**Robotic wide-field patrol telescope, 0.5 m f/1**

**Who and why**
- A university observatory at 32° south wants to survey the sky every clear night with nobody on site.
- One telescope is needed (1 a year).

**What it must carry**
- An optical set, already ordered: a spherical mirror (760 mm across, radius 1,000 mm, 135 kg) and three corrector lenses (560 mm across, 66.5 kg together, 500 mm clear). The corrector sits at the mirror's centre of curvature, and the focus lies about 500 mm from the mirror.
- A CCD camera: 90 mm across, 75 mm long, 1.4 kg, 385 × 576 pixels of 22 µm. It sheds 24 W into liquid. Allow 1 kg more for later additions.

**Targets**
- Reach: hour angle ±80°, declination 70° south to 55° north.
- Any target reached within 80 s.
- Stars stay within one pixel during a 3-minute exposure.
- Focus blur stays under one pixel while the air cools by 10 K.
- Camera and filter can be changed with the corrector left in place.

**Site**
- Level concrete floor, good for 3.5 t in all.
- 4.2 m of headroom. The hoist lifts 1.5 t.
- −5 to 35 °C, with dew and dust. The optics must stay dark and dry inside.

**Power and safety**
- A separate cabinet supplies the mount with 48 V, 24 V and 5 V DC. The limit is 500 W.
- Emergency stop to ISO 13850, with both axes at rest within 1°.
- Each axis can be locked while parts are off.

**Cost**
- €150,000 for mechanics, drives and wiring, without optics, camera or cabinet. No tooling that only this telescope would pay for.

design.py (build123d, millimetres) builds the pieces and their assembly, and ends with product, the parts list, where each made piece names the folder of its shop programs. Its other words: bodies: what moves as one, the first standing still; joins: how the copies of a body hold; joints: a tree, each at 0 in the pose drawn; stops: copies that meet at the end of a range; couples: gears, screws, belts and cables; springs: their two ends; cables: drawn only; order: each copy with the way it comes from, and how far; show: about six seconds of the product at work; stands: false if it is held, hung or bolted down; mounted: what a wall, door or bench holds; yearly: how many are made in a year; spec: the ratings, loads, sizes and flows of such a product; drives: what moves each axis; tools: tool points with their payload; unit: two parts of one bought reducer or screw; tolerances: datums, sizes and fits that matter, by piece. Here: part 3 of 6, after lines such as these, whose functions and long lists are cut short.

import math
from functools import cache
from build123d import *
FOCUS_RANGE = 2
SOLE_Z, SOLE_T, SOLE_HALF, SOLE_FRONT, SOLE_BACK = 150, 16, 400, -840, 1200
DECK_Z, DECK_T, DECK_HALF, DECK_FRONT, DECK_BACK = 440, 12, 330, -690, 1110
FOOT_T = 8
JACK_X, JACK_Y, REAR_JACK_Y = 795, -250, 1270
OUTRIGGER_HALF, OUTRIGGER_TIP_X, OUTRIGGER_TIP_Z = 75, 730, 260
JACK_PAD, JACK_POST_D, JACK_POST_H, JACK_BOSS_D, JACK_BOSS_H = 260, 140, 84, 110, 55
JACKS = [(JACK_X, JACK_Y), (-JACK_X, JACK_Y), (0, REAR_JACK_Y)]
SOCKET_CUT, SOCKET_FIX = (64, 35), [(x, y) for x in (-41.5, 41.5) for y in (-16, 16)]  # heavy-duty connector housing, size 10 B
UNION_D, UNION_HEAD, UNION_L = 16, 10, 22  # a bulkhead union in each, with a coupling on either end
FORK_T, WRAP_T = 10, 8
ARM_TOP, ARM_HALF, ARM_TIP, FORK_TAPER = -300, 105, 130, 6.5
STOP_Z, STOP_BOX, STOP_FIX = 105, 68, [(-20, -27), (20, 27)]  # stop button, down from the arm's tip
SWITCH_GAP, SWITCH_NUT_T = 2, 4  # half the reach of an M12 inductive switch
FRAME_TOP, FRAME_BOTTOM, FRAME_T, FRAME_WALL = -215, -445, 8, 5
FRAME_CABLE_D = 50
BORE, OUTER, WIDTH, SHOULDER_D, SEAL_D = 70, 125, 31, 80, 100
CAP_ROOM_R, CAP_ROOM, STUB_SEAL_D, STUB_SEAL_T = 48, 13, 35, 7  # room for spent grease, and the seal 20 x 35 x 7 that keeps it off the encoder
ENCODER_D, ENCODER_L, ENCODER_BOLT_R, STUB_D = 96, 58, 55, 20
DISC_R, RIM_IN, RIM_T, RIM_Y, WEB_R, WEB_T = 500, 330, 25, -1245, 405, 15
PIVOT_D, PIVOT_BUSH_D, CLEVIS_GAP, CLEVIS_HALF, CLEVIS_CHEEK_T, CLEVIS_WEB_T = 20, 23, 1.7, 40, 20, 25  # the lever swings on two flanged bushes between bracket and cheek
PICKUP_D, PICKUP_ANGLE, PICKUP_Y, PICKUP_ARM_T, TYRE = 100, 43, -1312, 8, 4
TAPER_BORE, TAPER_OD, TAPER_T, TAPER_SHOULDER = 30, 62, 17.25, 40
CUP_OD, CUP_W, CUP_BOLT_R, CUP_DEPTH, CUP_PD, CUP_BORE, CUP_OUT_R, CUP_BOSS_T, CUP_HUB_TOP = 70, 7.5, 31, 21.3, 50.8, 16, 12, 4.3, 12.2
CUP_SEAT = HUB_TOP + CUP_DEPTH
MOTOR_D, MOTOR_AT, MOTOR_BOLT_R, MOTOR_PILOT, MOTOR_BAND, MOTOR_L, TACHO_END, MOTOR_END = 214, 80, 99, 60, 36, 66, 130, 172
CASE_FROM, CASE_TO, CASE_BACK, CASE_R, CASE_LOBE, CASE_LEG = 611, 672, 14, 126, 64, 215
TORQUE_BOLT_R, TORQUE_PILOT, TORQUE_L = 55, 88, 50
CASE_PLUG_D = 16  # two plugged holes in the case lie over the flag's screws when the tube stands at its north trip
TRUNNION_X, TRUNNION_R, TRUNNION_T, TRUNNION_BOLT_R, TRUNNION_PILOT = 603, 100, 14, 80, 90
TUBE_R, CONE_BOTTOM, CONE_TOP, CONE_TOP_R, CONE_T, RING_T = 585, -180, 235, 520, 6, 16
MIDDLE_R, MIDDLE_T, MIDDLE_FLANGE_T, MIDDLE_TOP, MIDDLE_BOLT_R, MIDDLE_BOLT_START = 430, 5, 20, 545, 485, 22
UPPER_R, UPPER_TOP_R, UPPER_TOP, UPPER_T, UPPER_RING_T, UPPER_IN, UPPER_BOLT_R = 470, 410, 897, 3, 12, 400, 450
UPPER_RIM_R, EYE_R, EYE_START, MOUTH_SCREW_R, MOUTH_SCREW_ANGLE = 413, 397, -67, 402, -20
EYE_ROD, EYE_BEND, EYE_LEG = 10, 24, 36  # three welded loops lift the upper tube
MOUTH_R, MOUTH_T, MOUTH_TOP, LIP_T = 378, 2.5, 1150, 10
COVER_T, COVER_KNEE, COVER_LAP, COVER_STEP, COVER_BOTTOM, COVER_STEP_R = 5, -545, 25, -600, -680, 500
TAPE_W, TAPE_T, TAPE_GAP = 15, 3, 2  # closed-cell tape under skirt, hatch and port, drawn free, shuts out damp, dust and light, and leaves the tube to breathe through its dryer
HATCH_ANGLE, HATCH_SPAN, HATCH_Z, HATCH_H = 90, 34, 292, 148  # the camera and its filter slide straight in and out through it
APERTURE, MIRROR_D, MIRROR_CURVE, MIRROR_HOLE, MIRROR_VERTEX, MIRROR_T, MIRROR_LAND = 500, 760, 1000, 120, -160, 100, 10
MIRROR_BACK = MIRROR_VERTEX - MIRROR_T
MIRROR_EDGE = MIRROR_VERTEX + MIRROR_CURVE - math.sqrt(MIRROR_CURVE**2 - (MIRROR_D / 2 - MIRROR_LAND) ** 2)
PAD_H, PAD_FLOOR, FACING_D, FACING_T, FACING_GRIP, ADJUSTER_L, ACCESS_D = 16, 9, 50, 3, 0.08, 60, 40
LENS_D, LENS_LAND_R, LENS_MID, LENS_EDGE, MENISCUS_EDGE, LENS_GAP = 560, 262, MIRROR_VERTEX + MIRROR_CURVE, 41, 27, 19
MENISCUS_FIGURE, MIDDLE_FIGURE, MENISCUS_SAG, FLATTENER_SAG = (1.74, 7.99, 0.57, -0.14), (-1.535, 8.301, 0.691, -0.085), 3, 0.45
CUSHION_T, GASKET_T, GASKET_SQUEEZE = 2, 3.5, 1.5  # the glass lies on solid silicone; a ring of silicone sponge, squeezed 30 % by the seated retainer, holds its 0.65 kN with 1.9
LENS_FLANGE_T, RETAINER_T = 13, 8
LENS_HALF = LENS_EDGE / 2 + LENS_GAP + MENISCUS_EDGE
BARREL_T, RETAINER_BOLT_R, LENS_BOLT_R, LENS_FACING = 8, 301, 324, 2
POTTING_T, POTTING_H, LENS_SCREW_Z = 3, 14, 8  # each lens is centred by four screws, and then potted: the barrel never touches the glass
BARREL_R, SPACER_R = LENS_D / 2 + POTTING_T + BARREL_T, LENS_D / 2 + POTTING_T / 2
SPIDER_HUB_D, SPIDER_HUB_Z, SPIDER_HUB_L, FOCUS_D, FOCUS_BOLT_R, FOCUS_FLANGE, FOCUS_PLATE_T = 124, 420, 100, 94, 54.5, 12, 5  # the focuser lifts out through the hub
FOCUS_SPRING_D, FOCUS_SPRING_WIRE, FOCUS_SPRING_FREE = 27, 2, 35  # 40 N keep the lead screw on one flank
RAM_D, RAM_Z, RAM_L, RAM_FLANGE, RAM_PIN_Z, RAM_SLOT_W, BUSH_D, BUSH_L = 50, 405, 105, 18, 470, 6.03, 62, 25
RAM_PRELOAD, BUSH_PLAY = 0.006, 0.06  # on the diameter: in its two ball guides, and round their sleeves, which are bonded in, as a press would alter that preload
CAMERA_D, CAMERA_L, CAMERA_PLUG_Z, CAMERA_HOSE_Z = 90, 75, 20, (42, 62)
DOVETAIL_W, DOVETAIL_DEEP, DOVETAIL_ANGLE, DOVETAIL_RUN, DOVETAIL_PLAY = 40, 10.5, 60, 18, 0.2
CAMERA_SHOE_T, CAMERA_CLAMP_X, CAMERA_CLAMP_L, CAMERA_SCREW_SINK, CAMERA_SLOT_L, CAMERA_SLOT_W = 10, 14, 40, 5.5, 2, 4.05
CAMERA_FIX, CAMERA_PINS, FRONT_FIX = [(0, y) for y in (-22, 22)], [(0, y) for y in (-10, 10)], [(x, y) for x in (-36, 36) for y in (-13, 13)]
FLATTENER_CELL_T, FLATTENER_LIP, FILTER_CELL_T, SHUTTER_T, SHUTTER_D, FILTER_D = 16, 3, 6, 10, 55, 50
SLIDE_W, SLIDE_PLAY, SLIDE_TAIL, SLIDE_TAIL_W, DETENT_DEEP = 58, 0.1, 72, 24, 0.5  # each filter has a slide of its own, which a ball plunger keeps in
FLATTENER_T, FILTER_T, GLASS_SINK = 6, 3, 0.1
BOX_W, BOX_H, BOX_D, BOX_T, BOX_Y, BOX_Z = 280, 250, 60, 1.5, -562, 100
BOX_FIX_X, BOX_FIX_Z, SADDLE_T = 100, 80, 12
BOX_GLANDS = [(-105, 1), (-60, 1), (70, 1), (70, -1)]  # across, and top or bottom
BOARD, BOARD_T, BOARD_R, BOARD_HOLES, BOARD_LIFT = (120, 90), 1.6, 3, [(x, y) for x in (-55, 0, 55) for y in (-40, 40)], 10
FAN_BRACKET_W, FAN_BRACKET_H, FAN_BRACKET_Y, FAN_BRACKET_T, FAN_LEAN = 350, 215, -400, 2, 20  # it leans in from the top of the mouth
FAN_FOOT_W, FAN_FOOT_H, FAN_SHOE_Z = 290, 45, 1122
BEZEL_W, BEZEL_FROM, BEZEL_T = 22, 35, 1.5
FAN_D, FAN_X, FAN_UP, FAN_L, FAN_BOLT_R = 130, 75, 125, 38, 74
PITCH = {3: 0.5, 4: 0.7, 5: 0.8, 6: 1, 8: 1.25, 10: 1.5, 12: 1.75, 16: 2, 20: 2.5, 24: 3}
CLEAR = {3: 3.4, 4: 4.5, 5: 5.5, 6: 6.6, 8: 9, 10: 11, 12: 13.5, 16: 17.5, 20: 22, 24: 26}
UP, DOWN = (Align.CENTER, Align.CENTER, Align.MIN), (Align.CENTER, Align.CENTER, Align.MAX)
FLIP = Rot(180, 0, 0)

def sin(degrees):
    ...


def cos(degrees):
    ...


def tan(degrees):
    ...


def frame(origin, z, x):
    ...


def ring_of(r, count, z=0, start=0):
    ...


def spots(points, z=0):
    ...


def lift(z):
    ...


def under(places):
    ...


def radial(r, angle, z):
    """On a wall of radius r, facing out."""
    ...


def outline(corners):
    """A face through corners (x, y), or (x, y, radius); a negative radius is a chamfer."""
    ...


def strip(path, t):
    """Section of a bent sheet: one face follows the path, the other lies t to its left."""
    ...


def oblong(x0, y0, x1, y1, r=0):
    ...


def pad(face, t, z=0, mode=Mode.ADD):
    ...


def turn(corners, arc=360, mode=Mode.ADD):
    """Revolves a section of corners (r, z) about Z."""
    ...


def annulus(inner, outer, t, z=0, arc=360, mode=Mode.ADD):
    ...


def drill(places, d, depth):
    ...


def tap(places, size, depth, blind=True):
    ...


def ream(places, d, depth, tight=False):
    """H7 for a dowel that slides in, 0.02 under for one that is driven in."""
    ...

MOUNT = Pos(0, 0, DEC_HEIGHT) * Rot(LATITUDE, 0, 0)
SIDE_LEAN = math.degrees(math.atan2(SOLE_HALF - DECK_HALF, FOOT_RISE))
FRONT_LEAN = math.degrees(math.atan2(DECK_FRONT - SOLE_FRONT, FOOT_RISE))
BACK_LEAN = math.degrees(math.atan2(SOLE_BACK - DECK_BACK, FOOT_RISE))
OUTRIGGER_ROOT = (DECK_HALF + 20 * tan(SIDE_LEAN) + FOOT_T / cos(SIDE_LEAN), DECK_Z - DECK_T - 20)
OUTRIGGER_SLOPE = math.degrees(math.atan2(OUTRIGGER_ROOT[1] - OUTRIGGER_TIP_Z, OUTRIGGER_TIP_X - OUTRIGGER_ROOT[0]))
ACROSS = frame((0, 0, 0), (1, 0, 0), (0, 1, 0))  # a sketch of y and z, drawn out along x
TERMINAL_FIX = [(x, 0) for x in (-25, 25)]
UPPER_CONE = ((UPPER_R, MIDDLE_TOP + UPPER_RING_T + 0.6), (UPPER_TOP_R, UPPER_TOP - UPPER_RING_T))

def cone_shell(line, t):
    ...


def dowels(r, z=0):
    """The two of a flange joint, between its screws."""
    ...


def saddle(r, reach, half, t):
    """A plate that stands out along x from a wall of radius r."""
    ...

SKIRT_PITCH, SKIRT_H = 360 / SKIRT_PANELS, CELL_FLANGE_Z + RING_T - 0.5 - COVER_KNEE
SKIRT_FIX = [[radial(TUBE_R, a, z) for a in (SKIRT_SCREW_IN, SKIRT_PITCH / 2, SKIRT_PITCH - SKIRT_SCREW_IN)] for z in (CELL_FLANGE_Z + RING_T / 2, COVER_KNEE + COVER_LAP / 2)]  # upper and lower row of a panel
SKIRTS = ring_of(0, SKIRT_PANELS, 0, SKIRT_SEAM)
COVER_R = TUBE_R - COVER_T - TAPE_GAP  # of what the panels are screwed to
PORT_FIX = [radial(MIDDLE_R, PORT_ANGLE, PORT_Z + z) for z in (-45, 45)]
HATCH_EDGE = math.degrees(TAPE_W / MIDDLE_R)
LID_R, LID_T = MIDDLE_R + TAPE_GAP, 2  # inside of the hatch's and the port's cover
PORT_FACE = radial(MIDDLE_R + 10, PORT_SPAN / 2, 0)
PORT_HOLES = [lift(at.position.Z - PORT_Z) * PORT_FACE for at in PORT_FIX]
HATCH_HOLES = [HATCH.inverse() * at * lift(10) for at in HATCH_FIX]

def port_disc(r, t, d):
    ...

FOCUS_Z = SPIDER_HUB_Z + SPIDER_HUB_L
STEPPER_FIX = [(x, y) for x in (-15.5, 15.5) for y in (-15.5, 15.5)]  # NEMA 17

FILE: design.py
def make_focus_motor_plate():
    with BuildPart() as p:
        annulus(11.1, SPIDER_HUB_D / 2, FOCUS_PLATE_T)
        drill(ring_of(FOCUS_BOLT_R, 4, FOCUS_PLATE_T, 45), CLEAR[6], FOCUS_PLATE_T)
        drill(spots(STEPPER_FIX, FOCUS_PLATE_T), CLEAR[3], FOCUS_PLATE_T)
    return p.part


RAM_SLOT = radial((RAM_D + RAM_PRELOAD) / 2, 45, RAM_PIN_Z - RAM_Z)


DOVETAIL_NECK = DOVETAIL_W - 2 * DOVETAIL_DEEP / tan(DOVETAIL_ANGLE)
CAMERA_CLAMP = radial(CAMERA_D / 2, 0, CAMERA_SHOE_T / 2)


def ram_blank():
    r = (RAM_D + RAM_PRELOAD) / 2
    return [(5.25, 0), (CAMERA_D / 2, 0, -1), (CAMERA_D / 2, RAM_FLANGE, -1), (r, RAM_FLANGE), (r, RAM_L, -1), (5.25, RAM_L)]


def make_focus_ram():
    with BuildPart() as p:
        turn(ram_blank())
        with BuildSketch(Plane.XY.offset(DOVETAIL_DEEP)):  # open toward the hatch
            SlotCenterPoint((DOVETAIL_PLAY, DOVETAIL_W), (DOVETAIL_PLAY, -DOVETAIL_RUN), DOVETAIL_W)
        extrude(amount=-DOVETAIL_DEEP, taper=90 - DOVETAIL_ANGLE, mode=Mode.SUBTRACT)
        tap([CAMERA_CLAMP], 6, CAMERA_D / 2, False)
        tap(ring_of(8, 4, RAM_L), 3, 8)
        with BuildSketch(Plane(RAM_SLOT)):  # guide slot; its ends are the stops
            SlotCenterToCenter(2 * FOCUS_RANGE, RAM_SLOT_W, rotation=90)
        extrude(amount=-6, mode=Mode.SUBTRACT)
    return p.part


FOCUS_SPRING_L = FOCUS_Z + FOCUS_FLANGE - RAM_Z - RAM_L


def make_focus_spring():
    with BuildPart() as p:
        annulus(FOCUS_SPRING_D / 2 - FOCUS_SPRING_WIRE, FOCUS_SPRING_D / 2, FOCUS_SPRING_L)
    return p.part


CAMERA_SHOE_W = DOVETAIL_NECK - 2 * DOVETAIL_PLAY + 2 * CAMERA_SHOE_T / tan(DOVETAIL_ANGLE)


def make_camera_shoe():
    with BuildPart() as p:
        with BuildSketch(Plane.XY.offset(CAMERA_SHOE_T)):
            SlotCenterToCenter(2 * DOVETAIL_RUN, CAMERA_SHOE_W, rotation=90)
        extrude(amount=-CAMERA_SHOE_T, taper=90 - DOVETAIL_ANGLE)
        drill(spots(CAMERA_FIX, CAMERA_SHOE_T), CLEAR[5], CAMERA_SHOE_T)
        drill(spots(CAMERA_FIX, CAMERA_SHOE_T), 9.5, CAMERA_SCREW_SINK)
        ream(spots(CAMERA_PINS[:1], CAMERA_SHOE_T), 4, CAMERA_SHOE_T)  # one of the camera's dowels places it, the other clocks it in a slot
        with BuildSketch(), Locations(CAMERA_PINS[1]):
            SlotCenterToCenter(CAMERA_SLOT_L, CAMERA_SLOT_W, rotation=90)
        extrude(amount=CAMERA_SHOE_T, mode=Mode.SUBTRACT)
        drill([CAMERA_CLAMP], 6.5, CAMERA_D / 2 - CAMERA_CLAMP_X)  # the thumb screw's tip lies in it, so that the camera can't slide out
    return p.part


FILTER_WAY_W, FILTER_WAY_T = SLIDE_W + 2 * SLIDE_PLAY, FILTER_CELL_T + 2 * SLIDE_PLAY
DETENT = radial(FILTER_WAY_W / 2, 0, 3.5)


def flattener_cell_blank():
    """Its glass is let in from the top, where a lip centres it on the camera."""
    opening, seat, pilot, r, t = FILTER_D / 2 - 2, FILTER_D / 2 + 0.1, CAMERA_D / 2 + 0.03, CAMERA_D / 2 + FLATTENER_LIP, FLATTENER_CELL_T
    ledge, top = t - FLATTENER_T - GLASS_SINK, t + FLATTENER_LIP
    return [(opening, 0), (r, 0, -0.5), (r, top, -0.5), (pilot, top, -0.5), (pilot, t), (seat, t), (seat, ledge), (opening, ledge)]


def make_flattener_cell():
    with BuildPart() as p:
        turn(flattener_cell_blank())
        with BuildSketch():  # way of the filter's slide, open toward the hatch; the shutter is its floor
            SlotCenterPoint((0, SLIDE_W / 2), (0, 0), FILTER_WAY_W)
        extrude(amount=FILTER_WAY_T, mode=Mode.SUBTRACT)
        drill(spots(FRONT_FIX, FLATTENER_CELL_T), CLEAR[4], FLATTENER_CELL_T)
        tap([DETENT * lift(20)], 4, 20, False)
    return p.part


def make_filter_cell():
    """A slide: its round nose leads it past the ball, and a finger draws it by its tail."""
    half, tail, notch = SLIDE_W / 2, SLIDE_TAIL_W / 2, 5
    right = [(half, -half, half), (half, half + 3, 6), (tail, half + 3, 8), (tail, SLIDE_TAIL, tail)]
    with BuildPart() as p:
        pad(outline(right + [(-x, y, r) for x, y, r in right[::-1]]), FILTER_CELL_T)
        drill([lift(FILTER_CELL_T)], FILTER_D + 0.2, FILTER_T + GLASS_SINK)
        drill([lift(FILTER_CELL_T)], FILTER_D - 3, FILTER_CELL_T)
        drill([Pos(0, SLIDE_TAIL - tail, FILTER_CELL_T)], 15, FILTER_CELL_T)
        drill([Pos(half + notch - DETENT_DEEP, 0, FILTER_CELL_T)], 2 * notch, FILTER_CELL_T)
    return p.part


# ---- Upper tube and corrector cell
def make_upper_cone():
    return cone_shell(UPPER_CONE, UPPER_T)


def make_upper_cone_foot():
    with BuildPart() as p:
        annulus(UPPER_IN, UPPER_R, UPPER_RING_T)
        tap(ring_of(UPPER_BOLT_R, 12, UPPER_RING_T, 25), 8, UPPER_RING_T, False)
        ream(dowels(UPPER_BOLT_R, UPPER_RING_T), 10, UPPER_RING_T, True)
    return p.part


def make_upper_cone_head():
    with BuildPart() as p:
        annulus(BARREL_R + 10, UPPER_RIM_R, UPPER_RING_T)
        tap(ring_of(LENS_BOLT_R, 8, UPPER_RING_T) + ring_of(MOUTH_SCREW_R, 1, UPPER_RING_T, MOUTH_SCREW_ANGLE), 8, UPPER_RING_T, False)
        ream(dowels(LENS_BOLT_R, UPPER_RING_T), 10, UPPER_RING_T, True)
    return p.part


def make_lifting_eye():
    with BuildPart() as p:
        with BuildLine(Plane.XZ):
            Line((-EYE_BEND, 0), (-EYE_BEND, EYE_LEG))
            CenterArc((0, EYE_LEG), EYE_BEND, 180, -180)
            Line((EYE_BEND, EYE_LEG), (EYE_BEND, 0))
        with BuildSketch(), Locations((-EYE_BEND, 0)):
            Circle(EYE_ROD / 2)
        sweep()
    return p.part


def make_mouth_ring():
    with BuildPart() as p:
        annulus(MOUTH_R - MOUTH_T, MOUTH_R, MOUTH_TOP - LIP_T - UPPER_TOP)
    return p.part


def make_mouth_lip():
    with BuildPart() as p:
        annulus(MOUTH_R - 14, MOUTH_R + 8, LIP_T)
    return p.part


LENS_FOOT, LENS_HEAD = LENS_MID - LENS_HALF, LENS_MID + LENS_HALF
LENS_EDGES = [(LENS_FOOT, MENISCUS_EDGE), (LENS_MID - LENS_EDGE / 2, LENS_EDGE), (LENS_HEAD - MENISCUS_EDGE, MENISCUS_EDGE)]  # from, and over
LENS_SCREWS = [[radial(BARREL_R, a, z + LENS_SCREW_Z) for a in range(45, 360, 90)] for z, _ in LENS_EDGES]
BARREL_Z = LENS_FOOT - CUSHION_T + LENS_FACING
SEAT_D, FLANGE_STEP_D, FLANGE_STEP = 2 * (BARREL_R - BARREL_T) - 1, 2 * BARREL_R + 10, 3  # what is faced after welding ends short of the barrel
SEAT_IN, SPACER_IN, LENS_FLANGE_IN, LENS_FLANGE_R = APERTURE / 2 + 8, LENS_LAND_R + 2, BARREL_R + 0.1, LENS_BOLT_R + 14


def make_lens_barrel():
    with BuildPart() as p:
        annulus(BARREL_R - BARREL_T, BARREL_R, LENS_HEAD + GASKET_T - BARREL_Z)
        tap([Pos(0, 0, -BARREL_Z) * at for ring in LENS_SCREWS for at in ring], 8, BARREL_T + 1, False)
    return p.part


def make_lens_seat():
    with BuildPart() as p:
        annulus(SEAT_IN, BARREL_R, LIP_T + LENS_FACING)
        drill([Pos(0, 0, LIP_T + LENS_FACING)], SEAT_D, LENS_FACING)
    return p.part


def make_lens_flange():
    with BuildPart() as p:
        annulus(LENS_FLANGE_IN, LENS_FLANGE_R, LENS_FLANGE_T)
        annulus(LENS_FLANGE_IN, FLANGE_STEP_D / 2, FLANGE_STEP, -FLANGE_STEP)
        ream(dowels(LENS_BOLT_R, LENS_FLANGE_T), 10, LENS_FLANGE_T)
        tap(ring_of(RETAINER_BOLT_R, 8, LENS_FLANGE_T, 22.5), 6, LENS_FLANGE_T, False)
        drill(ring_of(LENS_BOLT_R, 8, LENS_FLANGE_T), CLEAR[8], LENS_FLANGE_T)
        tap(ring_of(LENS_BOLT_R, 3, LENS_FLANGE_T, 7.5), 8, LENS_FLANGE_T, False)  # for lifting eyes
    return p.part


def make_lens_retainer():
    with BuildPart() as p:
        annulus(APERTURE / 2, RETAINER_BOLT_R + 11, RETAINER_T)
        drill(ring_of(RETAINER_BOLT_R, 8, RETAINER_T, 22.5), CLEAR[6], RETAINER_T)
    return p.part


def make_lens_spacer():
    with BuildPart() as p:
        annulus(SPACER_IN, SPACER_R, LENS_GAP)
    return p.part


def make_lens_cushion():
    with BuildPart() as p:
        annulus(SPACER_IN, SEAT_D / 2, CUSHION_T)
    return p.part


def make_lens_gasket():
    with BuildPart() as p:
        annulus(SPACER_IN, SEAT_D / 2, GASKET_T + GASKET_SQUEEZE)
    return p.part


# ---- Grey box and fan bracket: x across, y up the tube, z away from it for the box and toward it for the bracket
BOX_WALLS = [(BOX_W / 2, BOX_H / 2, BOX_D - 2, a) for a in (0, 180)] + [(BOX_H / 2, BOX_W / 2 - BOX_T, BOX_D, a) for a in (90, 270)]
BOX_FIX = [(x, y) for x in (-BOX_FIX_X, BOX_FIX_X) for y in (-BOX_FIX_Z, BOX_FIX_Z)]
BOX_ENTRIES = [Pos(x, s * BOX_H / 2, 26) * Rot(-90 * s, 0, 0) for x, s in BOX_GLANDS]
LID_FIX = [Pos(s * BOX_W / 2, y, BOX_D - 10) * Rot(0, 90 * s, 0) for s in (-1, 1) for y in (-80, 80)]


def flanges(walls, t, inset=0):
    """Walls folded up from a floor on z = 0, each as (distance, half length, height, bearing)."""
    for out, half, high, angle in walls:
        extrude(Rot(0, 0, angle) * Plane.XZ.location * strip([(0, 0), (out, 0, 2 * t), (out, high)], t), half - inset, both=True)


def make_tube_box():
    with BuildPart() as p:
        flanges(BOX_WALLS, BOX_T, 2 * BOX_T + 0.5)
        drill(spots(BOX_FIX, BOX_T), CLEAR[6], BOX_T)
        drill(spots(BOARD_HOLES, BOX_T), CLEAR[3], BOX_T)
        drill(BOX_ENTRIES, 20.4, BOX_T)
        drill(LID_FIX, 3.2, BOX_T)
    return p.part


def make_tube_box_lid():
    out = BOX_W / 2 + BOX_T + 0.3
    with BuildPart() as p:
        flanges([(out, BOX_H / 2, 24, a) for a in (0, 180)], BOX_T)
        drill([Pos(s * out, y, BOX_T + 10) * Rot(0, 90 * s, 0) for s in (-1, 1) for y in (-80, 80)], 4.8, BOX_T)
    return p.part


def make_focus_board():
    with BuildPart() as p:
        pad(oblong(-BOARD[0] / 2, -BOARD[1] / 2, BOARD[0] / 2, BOARD[1] / 2, BOARD_R), BOARD_T)
        drill(spots(BOARD_HOLES, BOARD_T), 3.2, BOARD_T)
    return p.part


FAN_FIX = [Pos(FAN_X, FAN_UP, 0) * at for at in ring_of(FAN_BOLT_R, 4, 0, 45)]
BEZEL_HALF = FAN_BRACKET_W / 2 - 2 * FAN_BRACKET_T
BEZEL_FIX = [(s * (BEZEL_HALF - BEZEL_W / 2), y) for s in (-1, 1) for y in (BEZEL_FROM + 18, FAN_BRACKET_H - BEZEL_W / 2)]
SHOE_X = (-110, 110)
SHOE_FIX = [Rot(-FAN_LEAN, 0, 0) * Pos(x, FAN_SHOE_Z - MOUTH_TOP, 0) for x in SHOE_X]


def make_fan_bracket():
    """Its face lies on z = 0 and runs up from the knee; its sides and its foot fold toward the tube; x runs from west to east."""
    t, lift, half, start = FAN_BRACKET_T, Pos(0, 0, FAN_BRACKET_T), FAN_BRACKET_W / 2, 10
    with BuildPart() as p:
        extrude(Plane.XZ.offset(-start) * strip([(-half, 45), (-half, 0, 2 * t), (half, 0, 2 * t), (half, 45)], t), FAN_BRACKET_H - start, dir=(0, 1, 0))
        extrude(ACROSS * strip([(-FAN_FOOT_H * cos(FAN_LEAN), FAN_FOOT_H * sin(FAN_LEAN)), (0, 0, 2 * t), (2 * start, 0)], t), FAN_FOOT_W / 2, both=True)
        drill(spots([(s * FAN_X, FAN_UP) for s in (-1, 1)], t), FAN_D, t)
        drill([lift * at for at in FAN_FIX], CLEAR[4], t)
        drill(spots(BEZEL_FIX, t), CLEAR[6], t)
        drill([at * lift for at in SHOE_FIX], CLEAR[8], t)
    return p.part


def make_fan_bezel():
    with BuildPart() as p:
        pad(oblong(-BEZEL_HALF, BEZEL_FROM, BEZEL_HALF, FAN_BRACKET_H, 2), BEZEL_T)
        pad(oblong(BEZEL_W - BEZEL_HALF, 0, BEZEL_HALF - BEZEL_W, FAN_BRACKET_H - BEZEL_W, 3), BEZEL_T, mode=Mode.SUBTRACT)
        drill(spots(BEZEL_FIX, BEZEL_T), CLEAR[6], BEZEL_T)
    return p.part


def make_fan_shoe():
    reach = -FAN_BRACKET_Y - FAN_BRACKET_T
    with BuildPart() as p:
        saddle(MOUTH_R, reach, SHOE_X[1] + 15, RING_T)
        tap([frame((reach, y, RING_T / 2), (1, 0, 0), (0, 1, 0)) for y in SHOE_X], 8, 16)
    return p.part


# ================================================================ Bought: fasteners
CAP_HEAD = {3: (5.5, 2.5), 4: (7, 3), 5: (8.5, 4), 6: (10, 5), 8: (13, 6), 10: (16, 8), 12: (18, 10), 16: (24, 14)}
HEXAGON = {5: (8, 3.5, 4.7), 6: (10, 4, 5.2), 8: (13, 5.3, 6.8), 12: (18, 7.5, 10.8), 16: (24, 10, 14.8), 20: (30, 12.5, 18), 24: (36, 15, 21.5)}


def hexagon(across, t, z=0, mode=Mode.ADD):
    r = across / 2 / cos(30)
    pad(outline([(r * cos(a), r * sin(a)) for a in range(0, 360, 60)]), t, z, mode)


@cache
def make_cap_screw(d, length):
    head, key = CAP_HEAD[d]
    with BuildPart() as p:
        turn([(0, -length), (d / 2, -length, -0.1 * d), (d / 2, 0), (head / 2, 0), (head / 2, d, -0.1 * d), (0, d)])
        hexagon(key, d, 0.45 * d, Mode.SUBTRACT)
    return p.part


@cache
def make_button_screw(d, length):
    with BuildPart() as p:
        turn([(0, -length), (d / 2, -length, -0.1 * d), (d / 2, 0), (0.875 * d, 0), (0.875 * d, 0.55 * d, 0.48 * d), (0, 0.55 * d)])
        hexagon(0.62 * d, d, 0.2 * d, Mode.SUBTRACT)
    return p.part


@cache
def make_hexagon_bolt(d, length):
    with BuildPart() as p:
        turn([(0, -length), (d / 2, -length, -0.1 * d), (d / 2, 0), (0, 0)])
        hexagon(*HEXAGON[d][:2])
    return p.part


@cache
def make_set_screw(d, length):
    with BuildPart() as p:
        turn([(0, -length), (d / 2, -length, -0.15 * d), (d / 2, 0), (0, 0)])
        hexagon(d / 2, d / 2, -d / 2, Mode.SUBTRACT)
    return p.part


@cache
def make_tapping_screw(d, length):
    with BuildPart() as p:
        turn([(0, -length), (d / 2, -length, -0.4 * d), (d / 2, 0), (0.95 * d, 0), (0.95 * d, 0.7 * d, 0.5 * d), (0, 0.7 * d)])
    return p.part


@cache
def make_nut(d):
    with BuildPart() as p:
        hexagon(HEXAGON[d][0], HEXAGON[d][2])
        drill([FLIP], d, HEXAGON[d][2])
    return p.part


@cache
def make_washer(bore, outside, t):
    with BuildPart() as p:
        annulus(bore / 2, outside / 2, t)
    return p.part


@cache
def make_rod(d, length):
    with BuildPart() as p:
        turn([(0, -length), (d / 2, -length, -0.08 * d), (d / 2, 0, -0.08 * d), (0, 0)])
    return p.part


@cache
def make_dowel(d, length):
    with BuildPart() as p:
        turn([(0, 0), (d / 2, 0, -0.08 * d), (d / 2, length, -0.08 * d), (0, length)])
    return p.part


def make_pivot_bush():
    with BuildPart() as p:
        turn([(PIVOT_D / 2, -20), (PIVOT_BUSH_D / 2, -20, -0.4), (PIVOT_BUSH_D / 2, 0), (15, 0), (15, 1.5), (PIVOT_D / 2, 1.5, 1.3)])
    return p.part


@cache
def make_thin_nut(d):
    across = HEXAGON[d][0]
    with BuildPart() as p:
        hexagon(across, d / 2)
        drill([FLIP], d, d / 2)
    return p.part


def make_case_plug():  # DIN 908 M16 x 1.5
    with BuildPart() as p:
        turn([(0, -12), (CASE_PLUG_D / 2, -12, -1), (CASE_PLUG_D / 2, -2.25), (6.8, -2.25), (6.8, 0), (10.5, 0), (10.5, 3, -0.5), (0, 3)])
        hexagon(8, 7.5, -4.5, Mode.SUBTRACT)
    return p.part

def make_camera_clamp_screw():  # DIN 464 M6
    with BuildPart() as p:
        turn([(0, -CAMERA_CLAMP_L), (3, -CAMERA_CLAMP_L, -0.6), (3, 0), (6, 0), (6, 10), (12, 10, -0.6), (12, 15, -0.6), (0, 15)])
        with Locations(lift(12.5)), PolarLocations(12, 36):  # knurl
            Box(0.6, 0.6, 5, rotation=(0, 0, 45), mode=Mode.SUBTRACT)
    return p.part


BALL_PLUNGER_D = 4  # thread, M
BALL_PLUNGER_L = 9  # body length, without the nose
BALL_PLUNGER_NOSE = 2.5  # ball diameter
BALL_PLUNGER_S = 0.8  # stroke; the nose stands out as far
BALL_PLUNGER_SLOT = 0.6  # screwdriver slot's width; 0 with a hexagon socket
BALL_PLUNGER_HEX = 0  # hexagon socket across flats; 0 with a slot
BALL_PLUNGER_DEEP = 0.7  # depth of the slot or socket


def make_ball_plunger_body():
    r = BALL_PLUNGER_NOSE / 2
    lip = 0.12 * r
    mouth = math.sqrt(r * r - max(0, r - BALL_PLUNGER_S - lip) ** 2) + 0.02
    with BuildPart() as body:
        with Locations((0, 0, -BALL_PLUNGER_L / 2)):
            Cylinder(BALL_PLUNGER_D / 2, BALL_PLUNGER_L)
        chamfer(body.edges().filter_by(GeomType.CIRCLE), 0.08 * BALL_PLUNGER_D)
        with Locations((0, 0, -lip / 2)):
            Cylinder(mouth, lip, mode=Mode.SUBTRACT)  # rolled in, keeps the ball
        with Locations((0, 0, -lip - 0.3 * BALL_PLUNGER_L)):
            Cylinder(r + 0.05, 0.6 * BALL_PLUNGER_L, mode=Mode.SUBTRACT)  # room for the spring
        if BALL_PLUNGER_SLOT:
            with Locations((0, 0, BALL_PLUNGER_DEEP / 2 - BALL_PLUNGER_L)):
                Box(2 * BALL_PLUNGER_D, BALL_PLUNGER_SLOT, BALL_PLUNGER_DEEP, mode=Mode.SUBTRACT)
        else:
            with BuildSketch(Plane.XY.offset(-BALL_PLUNGER_L)):
                RegularPolygon(BALL_PLUNGER_HEX / 2, 6, major_radius=False)
            extrude(amount=BALL_PLUNGER_DEEP, mode=Mode.SUBTRACT)
    return body.part


def make_ball_plunger_ball():
    with BuildPart() as ball:
        with Locations((0, 0, BALL_PLUNGER_S - BALL_PLUNGER_NOSE / 2)):
            Sphere(BALL_PLUNGER_NOSE / 2)
    return ball.part


def make_lens_screw():
    """M8 x 12; its nylon tip ends on z = -12."""
    with BuildPart() as p:
        turn([(0, -12), (2, -12, -0.3), (2, -10), (4, -10, -0.75), (4, 0, -0.75), (0, 0)])
        hexagon(4, 5, -5, Mode.SUBTRACT)
    return p.part


def make_pad_facing():
    with BuildPart() as p:
        Cylinder(FACING_D / 2, FACING_T, align=UP)
    return p.part


@cache
def make_disc_spring(t, cone):
    with BuildPart() as p:
        turn([(15.75, 0), (15.75, t), (8.15, t + cone), (8.15, cone)])
    return p.part


@cache
def make_board_standoff():
    with BuildPart() as p:
        hexagon(5.5, BOARD_LIFT)
        drill([FLIP], 3, BOARD_LIFT)
    return p.part


# ================================================================ Bought: bearings, seals and gearing
@cache
def make_main_bearing_outer_ring():
    with BuildPart() as p:
        turn([(55, 0), (OUTER / 2, 0, 1.5), (OUTER / 2, WIDTH, 1.5), (55, WIDTH), (57.5, WIDTH / 2, 40)])
    return p.part


@cache
def make_main_bearing_inner_ring():
    with BuildPart() as p:
        turn([(BORE / 2, 0, 1.5), (41, 0), (43.5, WIDTH / 2), (41, WIDTH), (BORE / 2, WIDTH, 1.5)])
        for side in (-1, 1):  # two rows of barrel rollers
            with Locations(*[Rot(0, 0, 20 * k + 5 * side) * Pos(48.95, 0, WIDTH / 2 + 7.2 * side) * Rot(0, -9.2 * side, 0) for k in range(18)]):
                Cylinder(6.9, 11)
    return p.part


@cache
def make_lock_nut():
    with BuildPart() as p:
        turn([(BORE / 2, 0), (45, 0, -5), (45, 14, -0.5), (BORE / 2, 14)])
        with PolarLocations(45, 4):
            Box(7, 8, 30, mode=Mode.SUBTRACT)
    return p.part


def shaft_seal(bore, outside, t):
    with BuildPart() as p:
        turn([(outside / 2, 0), (outside / 2, t, -0.5), (outside / 2 - 2, t), (outside / 2 - 2, 2), (bore / 2 + 3, 2), (bore / 2 + 3, t - 1), (bore / 2, t - 2), (bore / 2, t - 3), (bore / 2 + 1.5, 0)])
    return p.part


@cache
def make_main_seal():
    return shaft_seal(SHOULDER_D, SEAL_D, 10)


@cache
def make_drive_seal():
    return shaft_seal(TAPER_SHOULDER, TAPER_OD, 7)


def make_stub_seal():
    return shaft_seal(STUB_D, STUB_SEAL_D, STUB_SEAL_T)


def make_relief_valve():
    with BuildPart() as p:
        turn([(0, -5), (3, -5), (3, 7, -1), (0, 7)])
        hexagon(8, 4)
    return p.part


def make_ram_guide():
    """Sleeve, cage and three rows of balls, drawn as one piece"""
    ball, r = 3, RAM_D / 2
    with BuildPart() as p:
        turn([(r + ball, 0), (BUSH_D / 2, 0, -0.5), (BUSH_D / 2, BUSH_L, -0.5), (r + ball, BUSH_L), (r + ball, BUSH_L - 3), (r + 0.6, BUSH_L - 3), (r + 0.6, 3), (r + ball, 3)])
        with Locations(*[at for row in (-1, 0, 1) for at in ring_of(r + ball / 2, 12, BUSH_L / 2 + 6 * row, 10 * row)]):
            Sphere(ball / 2)
    return p.part


@cache
def make_grease_nipple():
    with BuildPart() as p:
        turn([(0, -5), (3, -5), (3, 3), (2.2, 7), (3.25, 9), (2, 12), (0, 12)])
        hexagon(7, 3)
    return p.part


@cache
def make_taper_bearing_outer_ring():
    with BuildPart() as p:
        turn([(24.75, 0), (TAPER_OD / 2, 0, 1), (TAPER_OD / 2, 14), (28.2, 14)])
    return p.part


@cache
def make_taper_bearing_inner_ring():
    with BuildPart() as p:
        turn([(TAPER_BORE / 2, 1.25), (19.1, 1.25), (18.3, 3.3), (20.2, 14.2), (22.8, 14.2), (22.8, TAPER_T), (TAPER_BORE / 2, TAPER_T, 1)])
        with Locations(*[Rot(0, 0, 22.5 * k) * Pos(23, 0, 8.77) * Rot(0, 11.93, 0) for k in range(16)]):
            Cone(3.56, 3.93, 10.9)
        turn([(22.6, 2.2), (23.5, 2.2), (26.2, 15.2), (25.3, 15.2)])  # cage
        turn([(18.5, 2.4), (23, 2.4), (23, 3.2), (18.5, 3.2)])
    return p.part


@cache
def make_circular_spline():
    with BuildPart() as p:
        turn([(0.501 * CUP_PD, 0), (CUP_OD / 2, 0, -0.7), (CUP_OD / 2, CUP_W, -0.7), (0.501 * CUP_PD, CUP_W)])
        drill(ring_of(CUP_BOLT_R, 12, CUP_W), 3.5, CUP_W)
    return p.part


@cache
def make_flexspline():
    r, low = 0.4965 * CUP_PD, -CUP_DEPTH
    with BuildPart() as p:
        turn([(CUP_BORE / 2, low), (16, low), (16, low + 0.3), (r - 0.3, low + 0.3, -2), (r - 0.3, -0.6), (r, 0), (r, CUP_W), (r - 0.9, CUP_W),
              (r - 0.9, low + 0.9, -1.8), (16, low + 0.9), (16, low + CUP_BOSS_T), (CUP_BORE / 2, low + CUP_BOSS_T)])
        drill(ring_of(CUP_OUT_R, 8, low + CUP_BOSS_T), CLEAR[5], CUP_BOSS_T)
    return p.part


WAVE_SET = radial(10.5, 0, CUP_HUB_TOP - 2.4)


@cache
def make_wave_generator():
    with BuildPart() as p:
        turn([(4.5, 0), (0.475 * CUP_PD, 0), (0.475 * CUP_PD, 7.2), (22.2, 7.2), (22.2, 4), (19.4, 4), (19.4, 7.2), (10.45, 7.2), (10.45, CUP_HUB_TOP), (4.5, CUP_HUB_TOP)])
        drill([WAVE_SET], 3, 7)
    return p.part


# ================================================================ Bought: motors, encoders and switches
@cache
def make_motor_magnet_ring():
    with BuildPart() as p:
        turn([(7.1, -4), (MOTOR_PILOT / 2 - 0.02, -4), (MOTOR_PILOT / 2 - 0.02, 0), (95, 0), (95, MOTOR_BAND), (84, MOTOR_BAND), (84, 28), (7.1, 28)])
    return p.part


@cache
def make_motor_end_shield():
    with BuildPart() as p:
        turn([(7.1, MOTOR_BAND), (MOTOR_D / 2, MOTOR_BAND, -2), (MOTOR_D / 2, MOTOR_L, -2), (7.1, MOTOR_L)])
        drill(ring_of(MOTOR_BOLT_R, 4, MOTOR_L), CLEAR[6], MOTOR_L)
        with Locations(*ring_of(66, 2, MOTOR_L, 45)):  # brush holders
            Cylinder(14, 16, align=UP)
    return p.part


@cache
def make_tachometer():
    with BuildPart() as p:
        turn([(7.1, MOTOR_L), (48, MOTOR_L), (48, TACHO_END, -5), (7.1, TACHO_END)])
    return p.part


@cache
def make_motor_brake():
    """Behind the tachometer, on the end of the armature's shaft; drawn as one piece."""
    with BuildPart() as p:
        turn([(7.1, TACHO_END), (30, TACHO_END), (30, MOTOR_END, 6), (0, MOTOR_END), (0, MOTOR_END - 6), (7.1, MOTOR_END - 6)])
    return p.part


@cache
def make_motor_armature():
    end, step = CUP_SEAT + 0.5 - MOTOR_AT, CUP_SEAT + CUP_HUB_TOP - MOTOR_AT
    with BuildPart() as p:
        turn([(0, end), (4.5, end, -0.5), (4.5, step), (7, step), (7, 28.2), (14, 28.2), (14, 30.5), (80, 30.5), (80, 33.5), (14, 33.5), (14, 35.8), (7, 35.8), (7, MOTOR_END - 10), (0, MOTOR_END - 10)])
        pad(oblong(4, -5, 6, 5), step - end, end, Mode.SUBTRACT)  # flat
    return p.part


@cache
def make_axis_encoder_body():
    with BuildPart() as p:
        turn([(16.1, 0), (62, 0), (62, 8, -1), (ENCODER_D / 2, 8), (ENCODER_D / 2, ENCODER_L, -3), (16.1, ENCODER_L)])
        drill(ring_of(ENCODER_BOLT_R, 3, 8, 90), CLEAR[5], 8)
    return p.part


ENCODER_SET = radial(26, 0, ENCODER_L + 7)


@cache
def make_axis_encoder_hub():
    with BuildPart() as p:
        turn([(STUB_D / 2, 1), (16, 1), (16, ENCODER_L + 0.5), (26, ENCODER_L + 0.5), (26, ENCODER_L + 14, -1), (STUB_D / 2, ENCODER_L + 14)])
        drill([ENCODER_SET], 5, 17)
    return p.part


def make_rim_encoder_body():
    with BuildPart() as p:
        turn([(5.1, -4), (18, -4), (18, 0), (42.5, 0), (42.5, 55, -4), (0, 55), (0, 40), (5.1, 40)])
        drill(under(ring_of(30, 3, 0, 90)), 4, 10)
    return p.part


PICKUP_WHEEL_AT = PICKUP_Y - RIM_Y + RIM_T + 3


def make_rim_encoder_shaft():
    with BuildPart() as p:
        turn([(0, PICKUP_WHEEL_AT), (5, PICKUP_WHEEL_AT, -0.5), (5, 39.8), (0, 39.8)])
        pad(oblong(4.5, -5, 6, 5), 30, PICKUP_WHEEL_AT, Mode.SUBTRACT)  # flat
    return p.part


def make_torque_motor_body():
    with BuildPart() as p:
        turn([(7.1, -5), (TORQUE_PILOT / 2 - 0.02, -5), (TORQUE_PILOT / 2 - 0.02, 0), (CASE_LOBE - 1, 0), (CASE_LOBE - 1, TORQUE_L, -3), (0, TORQUE_L), (0, 30), (7.1, 30)])
        drill(ring_of(TORQUE_BOLT_R, 3, TORQUE_L, 90), CLEAR[5], TORQUE_L)
    return p.part


PINION_AT = TRUNNION_X + TRUNNION_T - 1 - CASE_TO


def make_torque_motor_shaft():
    with BuildPart() as p:
        turn([(0, PINION_AT), (7, PINION_AT, -0.5), (7, 29.8), (0, 29.8)])
        pad(oblong(6, -7, 8, 7), 40, PINION_AT, Mode.SUBTRACT)  # flat
    return p.part


@cache
def make_limit_switch():
    """Inductive, M12 x 1; it senses at z = 0."""
    with BuildPart() as p:
        turn([(0, 0), (6, 0, -0.5), (6, 45), (4, 45), (4, 52), (0, 52)])
    return p.part


@cache
def make_switch_nut():
    with BuildPart() as p:
        hexagon(17, SWITCH_NUT_T)
        drill([FLIP], 12, SWITCH_NUT_T)
    return p.part


def make_focus_motor():
    with BuildPart() as p:
        pad(oblong(-21.15, -21.15, 21.15, 21.15, -4.5), 48)
        Cylinder(11, 2, align=DOWN)
        drill([Pos(0, 0, -2) * FLIP], 8.1, 30)
        drill(under(spots(STEPPER_FIX)), 3, 4.5)
    return p.part


def make_focus_screw():
    with BuildPart() as p:
        turn([(0, -60), (4, -60, -1), (4, 27.9), (0, 27.9)])
    return p.part


def make_focus_nut():
    with BuildPart() as p:
        turn([(4, -11.5), (5.1, -11.5), (5.1, 0), (11, 0), (11, 3.5), (4, 3.5)])
        drill(ring_of(8, 4, 3.5), 3.5, 3.5)
    return p.part


def make_stop_box():
    with BuildPart() as p:
        pad(oblong(-STOP_BOX / 2, -STOP_BOX / 2, STOP_BOX / 2, STOP_BOX / 2, 6), 53)
        Cylinder(14.75, 64, align=UP)
        drill(spots(STOP_FIX, 53), CLEAR[4], 53)
        drill(spots(STOP_FIX, 53), 8, 45)
    return p.part


def make_stop_head():
    with BuildPart() as p:
        turn([(0, 64), (10, 64), (10, 73), (20, 73), (20, 92, 9), (0, 92)])
    return p.part


SOCKET_H = 74


@cache
def make_base_socket():
    """Bulkhead housing with its plug's hood on it."""
    with BuildPart() as p:
        pad(oblong(-46.5, -21.5, 46.5, 21.5, 4), 4)
        pad(oblong(-36.5, -21.5, 36.5, 21.5, 4), SOCKET_H)
        drill(spots(SOCKET_FIX, 4), CLEAR[4], 4)
    return p.part


def clip_eye(d=17):
    return Pos(d / 2 + 15.5, 0, d / 2 + 2.5) * Rot(90, 0, 0)


@cache
def make_cable_clip(d=17):
    with BuildPart() as p:
        pad(oblong(-7, -8, clip_eye(d).position.X, 8, 2), 2)
        with Locations(clip_eye(d)):
            Cylinder(d / 2 + 2.5, 16)
            Cylinder(d / 2, 16, mode=Mode.SUBTRACT)
        drill([Pos(0, 0, 2)], CLEAR[5], 2)
    return p.part


def make_bundle_clip():
    return make_cable_clip(35)


def make_hose_clip():
    return make_cable_clip(12)


def make_terminal_block():
    with BuildPart() as p:
        pad(oblong(-30, -11, 30, 11, 1), 8)
        with Locations(*spots([(x, 0) for x in range(-20, 21, 10)], 8)):  # barriers
            Box(1.5, 22, 8, align=UP)
        with Locations(*spots([(x, y) for x in range(-15, 16, 10) for y in (-5.5, 5.5)], 8)):  # terminal screws
            Cylinder(3, 2.5, align=UP)
        drill(spots(TERMINAL_FIX, 8), CLEAR[4], 8)
    return p.part


PLUG_L, UNION_ENDS = 36, [lift(UNION_HEAD), lift(-UNION_L) * FLIP]


def screwed_plug(thread, across):
    """A plug or coupling on a thread of 8 long."""
    with BuildPart() as p:
        turn([(0, -8), (thread / 2, -8, -0.5), (thread / 2, 0), (across / 2 - 0.5, 0), (across / 2 - 0.5, PLUG_L - 12), (across / 3, PLUG_L), (0, PLUG_L)])
        hexagon(across, 6)
    return p.part


def make_camera_plug():
    return screwed_plug(12, 15)


def make_shutter_plug():
    return screwed_plug(5, 7)


def make_coolant_coupling():
    with BuildPart() as p:
        add(screwed_plug(10, 14))
        drill([Pos(0, 0, PLUG_L)], 4, PLUG_L + 8)
    return p.part


def make_bulkhead_union():
    with BuildPart() as p:
        turn([(0, -UNION_L), (UNION_D / 2, -UNION_L, -1), (UNION_D / 2, 0), (0, 0)])
        hexagon(22, UNION_HEAD)
        drill(UNION_ENDS, 10, 10)  # M10 x 1
        drill(UNION_ENDS[:1], 5, UNION_HEAD + UNION_L)
    return p.part


@cache
def make_cable_gland():
    with BuildPart() as p:
        turn([(6.5, -9), (10, -9), (10, 4), (11.5, 7), (11.5, 26, 4), (6.5, 26)])
        hexagon(24, 4)
        drill([Pos(0, 0, 5)], 13, 6)
    return p.part


def make_frame_grommet():
    with BuildPart() as p:
        r = FRAME_CABLE_D / 2
        turn([(r - 3.5, -2, 1), (r + 3, -2, 1), (r + 3, 0), (r, 0), (r, FRAME_T), (r + 3, FRAME_T), (r + 3, FRAME_T + 2, 1), (r - 3.5, FRAME_T + 2, 1)])
    return p.part


def make_access_plug():
    with BuildPart() as p:
        r = ACCESS_D / 2
        turn([(0, -2), (r + 3, -2, 1), (r + 3, 0), (r, 0), (r, COVER_T), (r + 2, COVER_T), (r + 2, COVER_T + 2, -1), (r - 3, COVER_T + 2), (r - 3, 0), (0, 0)])
    return p.part


def make_skirt_tape():
    with BuildPart() as p:
        annulus(COVER_R, COVER_R + TAPE_T, TAPE_W, -TAPE_W / 2)
        drill([panel * lift(-at.position.Z) * at for panel in SKIRTS for at in SKIRT_FIX[0]], 6, 10)
    return p.part


def make_seam_tape():
    """On the edge of a skirt panel."""
    with BuildPart() as p:
        pad(oblong(TUBE_R - COVER_T, -TAPE_T, TUBE_R, 0), SKIRT_H, COVER_KNEE)
    return p.part


def make_hatch_tape():
    with BuildPart() as p:
        annulus(LID_R - TAPE_T, LID_R, HATCH_H + 2 * TAPE_W, HATCH_Z - TAPE_W, HATCH_SPAN + 2 * HATCH_EDGE)
        revolve(Rot(0, 0, HATCH_EDGE) * Plane.XZ.location * oblong(MIDDLE_R - 10, HATCH_Z, MIDDLE_R + 10, HATCH_Z + HATCH_H), Axis.Z, HATCH_SPAN, mode=Mode.SUBTRACT)
        drill(HATCH_HOLES, 5, 15)
    return p.part


def make_port_tape():
    middle = (PORT_FIX[1].position - PORT_FIX[0].position).length
    with BuildPart() as p:
        port_disc(LID_R - TAPE_T, TAPE_T, middle + TAPE_W)
        drill([PORT_FACE], middle - TAPE_W, 30)
        drill(PORT_HOLES, 5, 15)
    return p.part


def make_pickup_tyre():
    with BuildPart() as p:
        Torus(PICKUP_D / 2 - TYRE / 2, TYRE / 2)
    return p.part


@cache
def make_gland_nut():
    with BuildPart() as p:
        hexagon(26, 5)
        drill([FLIP], 20, 5)
    return p.part


@cache
def make_rubber_buffer(d, high, stud, length):
    with BuildPart() as p:
        turn([(0, -length), (stud / 2, -length), (stud / 2, 0), (d / 2, 0), (d / 2, high, 3), (0, high)])
    return p.part


def make_air_dryer():
    with BuildPart() as p:
        turn([(0, -10), (10, -10), (10, 0), (16, 0), (16, 6), (36, 6), (36, 52, -4), (0, 52)])
    return p.part


def make_dew_fan():
    with BuildPart() as p:
        annulus(FAN_D / 2 - 2, FAN_D / 2 + 4, FAN_L)
        with Locations(*ring_of(FAN_BOLT_R, 4, 0, 45)):
            Cylinder(7, 10, align=UP)
        Cylinder(26, FAN_L - 4, align=UP)
        with Locations(*[Rot(0, 0, 360 * k / 7) * Pos(44, 0, FAN_L / 2 - 2) * Rot(25, 0, 0) for k in range(7)]):
            Box(44, 42, 2)
        for z in (0, FAN_L - 1.5):  # finger guards
            for r in range(33, 60, 8):
                annulus(r, r + 1.5, 1.5, z)
            with Locations(Pos(0, 0, z), Pos(0, 0, z) * Rot(0, 0, 90)):
                Box(FAN_D, 2, 1.5, align=UP)
        drill(ring_of(FAN_BOLT_R, 4, 10, 45), 4, 10)
    return p.part


HEATERS = {"Wide heater mat": (-115, 43, UPPER_TOP + 8, 200), "Low heater mat": (-16, 44, UPPER_TOP + 8, 52), "Narrow heater mat": (12, 16, UPPER_TOP + 62, 125)}  # from and over degrees, from and over mm


def heater_mat(name):
    with BuildPart() as p:
        annulus(MOUTH_R + 0.05, MOUTH_R + 6, HEATERS[name][3], arc=HEATERS[name][1])
    return p.part


def make_wide_heater_mat():
    return heater_mat("Wide heater mat")


def make_low_heater_mat():
    return heater_mat("Low heater mat")


def make_narrow_heater_mat():
    return heater_mat("Narrow heater mat")


# ================================================================ Bought: glass and camera
def lens(r, land, edge, below, above, hole=0):
    """Edge from z = 0; each face bulges up inside the flat land: a sphere by its sag, an asphere by its figure."""
    def face(z, sag):
        if isinstance(sag, tuple):
            return Spline([(land * n / 24, z + sum(a * (1 - (n / 24) ** (2 * k + 2)) for k, a in enumerate(sag))) for n in range(25)],
                          tangents=[(1, 0), (land, -sum(a * (2 * k + 2) for k, a in enumerate(sag)))])
        if not sag:
            return Line((hole, z), (land, z))
        curve = (land**2 + sag**2) / 2 / sag
        return ThreePointArc(*[(x, z + sag - curve + math.copysign(math.sqrt(curve**2 - x**2), sag)) for x in (hole, land / 2, land)])

    with BuildPart() as p:
        with BuildSketch(Plane.XZ):
            with BuildLine():
                Polyline((land, 0), (r, 0), (r, edge), (land, edge))
                low, high = face(0, below), face(edge, above)
                add([low, high])
                Line(low @ 0, high @ 0)
            make_face()
        revolve(axis=Axis.Z)
    return p.part


def make_mirror():
    return lens(MIRROR_D / 2, MIRROR_D / 2 - MIRROR_LAND, MIRROR_EDGE - MIRROR_BACK, 0, MIRROR_VERTEX - MIRROR_EDGE, MIRROR_HOLE / 2)


def make_middle_corrector_lens():
    return lens(LENS_D / 2, LENS_LAND_R, LENS_EDGE, MIDDLE_FIGURE, tuple(-a for a in MIDDLE_FIGURE))


@cache
def make_outer_corrector_lens():
    return lens(LENS_D / 2, LENS_LAND_R, MENISCUS_EDGE, MENISCUS_SAG, MENISCUS_FIGURE)


def make_lens_potting():
    with BuildPart() as p:
        annulus(LENS_D / 2, LENS_D / 2 + POTTING_T, POTTING_H, -POTTING_H)
    return p.part


def make_field_flattener():
    return lens(FILTER_D / 2, FILTER_D / 2 - 3, FLATTENER_T, -FLATTENER_SAG, 0)


def make_filter():
    return lens(FILTER_D / 2, FILTER_D / 2 - 3, FILTER_T, 0, 0)


CAMERA_SOCKET, *CAMERA_PORTS = (radial(CAMERA_D / 2, HATCH_ANGLE, z) for z in (CAMERA_PLUG_Z, *CAMERA_HOSE_Z))  # toward the hatch, in the shadow of a vane
SHUTTER_SOCKET = radial(CAMERA_D / 2, HATCH_ANGLE + 35, SHUTTER_T / 2)  # beside the filter's tail


def make_camera():
    with BuildPart() as p:
        turn([(0, 10), (15, 10), (15, 0), (CAMERA_D / 2, 0, -1), (CAMERA_D / 2, CAMERA_L, -1), (0, CAMERA_L)])
        drill(spots(CAMERA_FIX, CAMERA_L), 5, 9)
        ream(spots(CAMERA_PINS, CAMERA_L), 4, 6, True)
        drill(under(spots(FRONT_FIX)), 4, 12)
        drill([CAMERA_SOCKET], 12, 10)
        drill(CAMERA_PORTS, 10, 10)  # in and out of the cooler's water jacket
        drill(CAMERA_PORTS, 4, CAMERA_D / 2)
        drill([Pos(0, 0, CAMERA_HOSE_Z[1] + 2)], 40, CAMERA_HOSE_Z[1] - CAMERA_HOSE_Z[0] + 4)
    return p.part


def make_shutter():
    with BuildPart() as p:
        annulus(SHUTTER_D / 2, CAMERA_D / 2, SHUTTER_T)
        drill(spots(FRONT_FIX, SHUTTER_T), CLEAR[4], SHUTTER_T)
        drill([SHUTTER_SOCKET], 5, 10)
    return p.part


# ================================================================ Where each copy stands, what it is, and how it goes in
PIECES, AT, BODIES, JOINS = {}, {}, {"base": []}, []
S235, C45, STAINLESS, SHEET = "mild steel S235", "steel C45", "stainless steel 304", "steel DC01"
ALU, ALU_SHEET = "aluminium 6061-T6", "aluminium 5052-H32"
GREEN, YELLOW, BLUE, WHITE, BLACK, GREY = "#12301f paint", "#f2c80f paint", "#14307f paint", "#f1ece4 paint", "#141416 paint", "#8f9181 paint"
ZINC, BRIGHT, DARK = "zinc steel", "bright steel", "blackened steel"
XZ, HALF_TURN = frame((0, 0, 0), (0, -1, 0), (1, 0, 0)), Rot(0, 0, 180)
BOTH = (Pos(), HALF_TURN)


def place(body, name, places, base):
    known = AT.setdefault(name, [])
    names = [f"{name}-{len(known) + k + 1}" for k in range(len(places))]
    known += [base * at for at in places]
    BODIES.setdefault(body, []).extend(names)
    return names


def made(body, name, material, finish, places, base=MOUNT, **more):
    PIECES[name] = {"folder": name.lower().replace(" ", "_"), "material": material, "finish": finish, **more}
    return place(body, name, places, base)


def bought(body, name, what, places, base=MOUNT, **more):
    PIECES[name] = {"bought": what, **more}
    return place(body, name, places, base)


def threads(size, depth, places, male=False, pitch=None):
    return [{"male": male, "d": size, "pitch": pitch or PITCH[size], "from": list(at.position), "to": list((at * Pos(0, 0, -depth)).position)} for at in places]


def way_of(base, way=(0, 0, 1)):
    return [round(v, 6) for v in (base * Pos(*way)).position - base.position]


def own_way(copy, way):
    name, _, number = copy.rpartition("-")
    return way if isinstance(way, list) else way_of(AT[name][int(number) - 1], way if isinstance(way, tuple) else (0, 0, way))


def put(copies, way=1, travel=400):
    """One after another, each from along its own z (1 or -1), another axis of its own (a tuple) or a way in the room (a list)."""
    return [{"put": [c], "from": own_way(c, way), "travel": travel} for c in copies]


def unit(copies, way=1, travel=400):
    return [{"put": copies, "from": own_way(copies[0], way), "travel": travel}]


def fit(copies, way=1, travel=60):
    """Fasteners: all that come from one side go in at one step."""
    sides = {}
    for c in copies:
        sides.setdefault(tuple(own_way(c, way)), []).append(c)
    return [{"put": names, "from": list(side), "travel": travel} for side, names in sides.items()]


def steer(copies, *moves):
    """One after another, each by a way of several moves (how far, way), told from its place outward."""
    return [{"put": [c], "path": [[far * v for v in own_way(c, way)] for far, way in moves]} for c in copies]


def group(name, steps, way, travel=400):
    return [{"group": name, "steps": steps}, {"put": ["@" + name], "from": way, "travel": travel}]


def join(kind, these, those):
    """Each of these to each of those."""
    JOINS.extend([a, b, kind] for a in these for b in those)


def pair(kind, these, those):
    """These, shared out in turn among those."""
    JOINS.extend([a, those[k * len(those) // len(these)], kind] for k, a in enumerate(these))


def spring_stack(packs, nested, t, cone):
    """Places of disc springs from z = 0 up, pack against pack, and the top of the stack."""
    high = nested * t + cone
    return [lift((k + 1) * high - n * t) * FLIP if k % 2 else lift(k * high + n * t) for k in range(packs) for n in range(nested)[::-1 if k % 2 else 1]], lift(packs * high)


ROOM, SKY, UPWARD, DOWNWARD = Pos(), [0, 0, 1], way_of(MOUNT), way_of(MOUNT, (0, 0, -1))
WEST, EAST = [1, 0, 0], [-1, 0, 0]

# ---- Jacks, foot and fork. Steel is MIG welded, with fillets, and butt seams in rolled shells and walls; the lens cell is TIG welded.
# Steel weldments are stress relieved, then drilled and painted. The anchors of the jack pads belong to the pier.
jack_pad = made("base", "Jack pad", S235, GREEN, spots(JACKS), ROOM)
jack_post = made("base", "Jack post", S235, GREEN, spots(JACKS, SOLE_T), ROOM, threads=threads(24, 45, [lift(JACK_POST_H)]))
jack_stud = bought("base", "Jack stud", "ROD M24x210", spots(JACKS, SOLE_T + JACK_POST_H + 170), ROOM)
stud_lock = bought("base", "Jack nut", "ISO4032 M24", spots(JACKS, SOLE_T + JACK_POST_H), ROOM)
jack_nut = bought("base", "Jack nut", "ISO4032 M24", spots(JACKS, SOLE_Z - HEXAGON[24][2]), ROOM)
jack_washer = bought("base", "Jack washer", "ISO7089 M24", spots(JACKS, SOLE_Z + SOLE_T + JACK_BOSS_H), ROOM)
jack_lock = bought("base", "Jack nut", "ISO4032 M24", spots(JACKS, SOLE_Z + SOLE_T + JACK_BOSS_H + 4), ROOM)
pair("weld", jack_post, jack_pad)

FLOOR = SOLE_Z + SOLE_T
FOOT_SIDES = [frame((SOLE_HALF, 0, FLOOR), (cos(SIDE_LEAN), 0, sin(SIDE_LEAN)), (0, 1, 0)), frame((-SOLE_HALF, 0, FLOOR), (cos(SIDE_LEAN), 0, -sin(SIDE_LEAN)), (0, 1, 0)) * lift(-FOOT_T)]
FOOT_FRONT = frame((0, SOLE_FRONT, FLOOR), (0, -cos(FRONT_LEAN), sin(FRONT_LEAN)), (1, 0, 0))
OUTRIGGERS = [Pos(0, JACK_Y, 0) * side for side in BOTH]
sole = made("base", "Foot sole", S235, GREEN, [lift(SOLE_Z)], ROOM)
foot_side = made("base", "Foot side", S235, GREEN, FOOT_SIDES, ROOM)
foot_ends = made("base", "Foot front", S235, GREEN, [FOOT_FRONT], ROOM)
foot_ends += made("base", "Foot back", S235, GREEN, [frame((0, SOLE_BACK, FLOOR), (0, cos(BACK_LEAN), sin(BACK_LEAN)), (-1, 0, 0))], ROOM)
deck = made("base", "Foot deck", S235, GREEN, [lift(DECK_Z - DECK_T)], ROOM)
apron = made("base", "Foot apron", S235, GREEN, [Pos(0, SOLE_FRONT, 0) * XZ], ROOM)
outrigger_web = made("base", "Outrigger web", S235, GREEN, [side * Pos(0, y, 0) * XZ for side in OUTRIGGERS for y in (OUTRIGGER_HALF, DECK_T - OUTRIGGER_HALF)], ROOM)
outrigger_top = made("base", "Outrigger top", S235, GREEN, [side * Pos(OUTRIGGER_ROOT[0], 0, OUTRIGGER_ROOT[1]) * Rot(0, OUTRIGGER_SLOPE, 0) for side in OUTRIGGERS], ROOM)
jack_boss = made("base", "Jack boss", S235, GREEN, spots(JACKS, FLOOR), ROOM)
join("weld", foot_side + foot_ends + apron + outrigger_web + jack_boss, sole)
join("weld", foot_side + foot_ends, deck)
join("weld", foot_side, foot_ends)
pair("weld", outrigger_web, foot_side)
pair("weld", outrigger_web, outrigger_top)

FORK_SIDES = [frame((ARM_HALF, 0, ARM_TOP), (cos(FORK_TAPER), 0, sin(FORK_TAPER)), (0, 1, 0)) * lift(-FORK_T), frame((-ARM_HALF, 0, ARM_TOP), (cos(FORK_TAPER), 0, -sin(FORK_TAPER)), (0, 1, 0))]
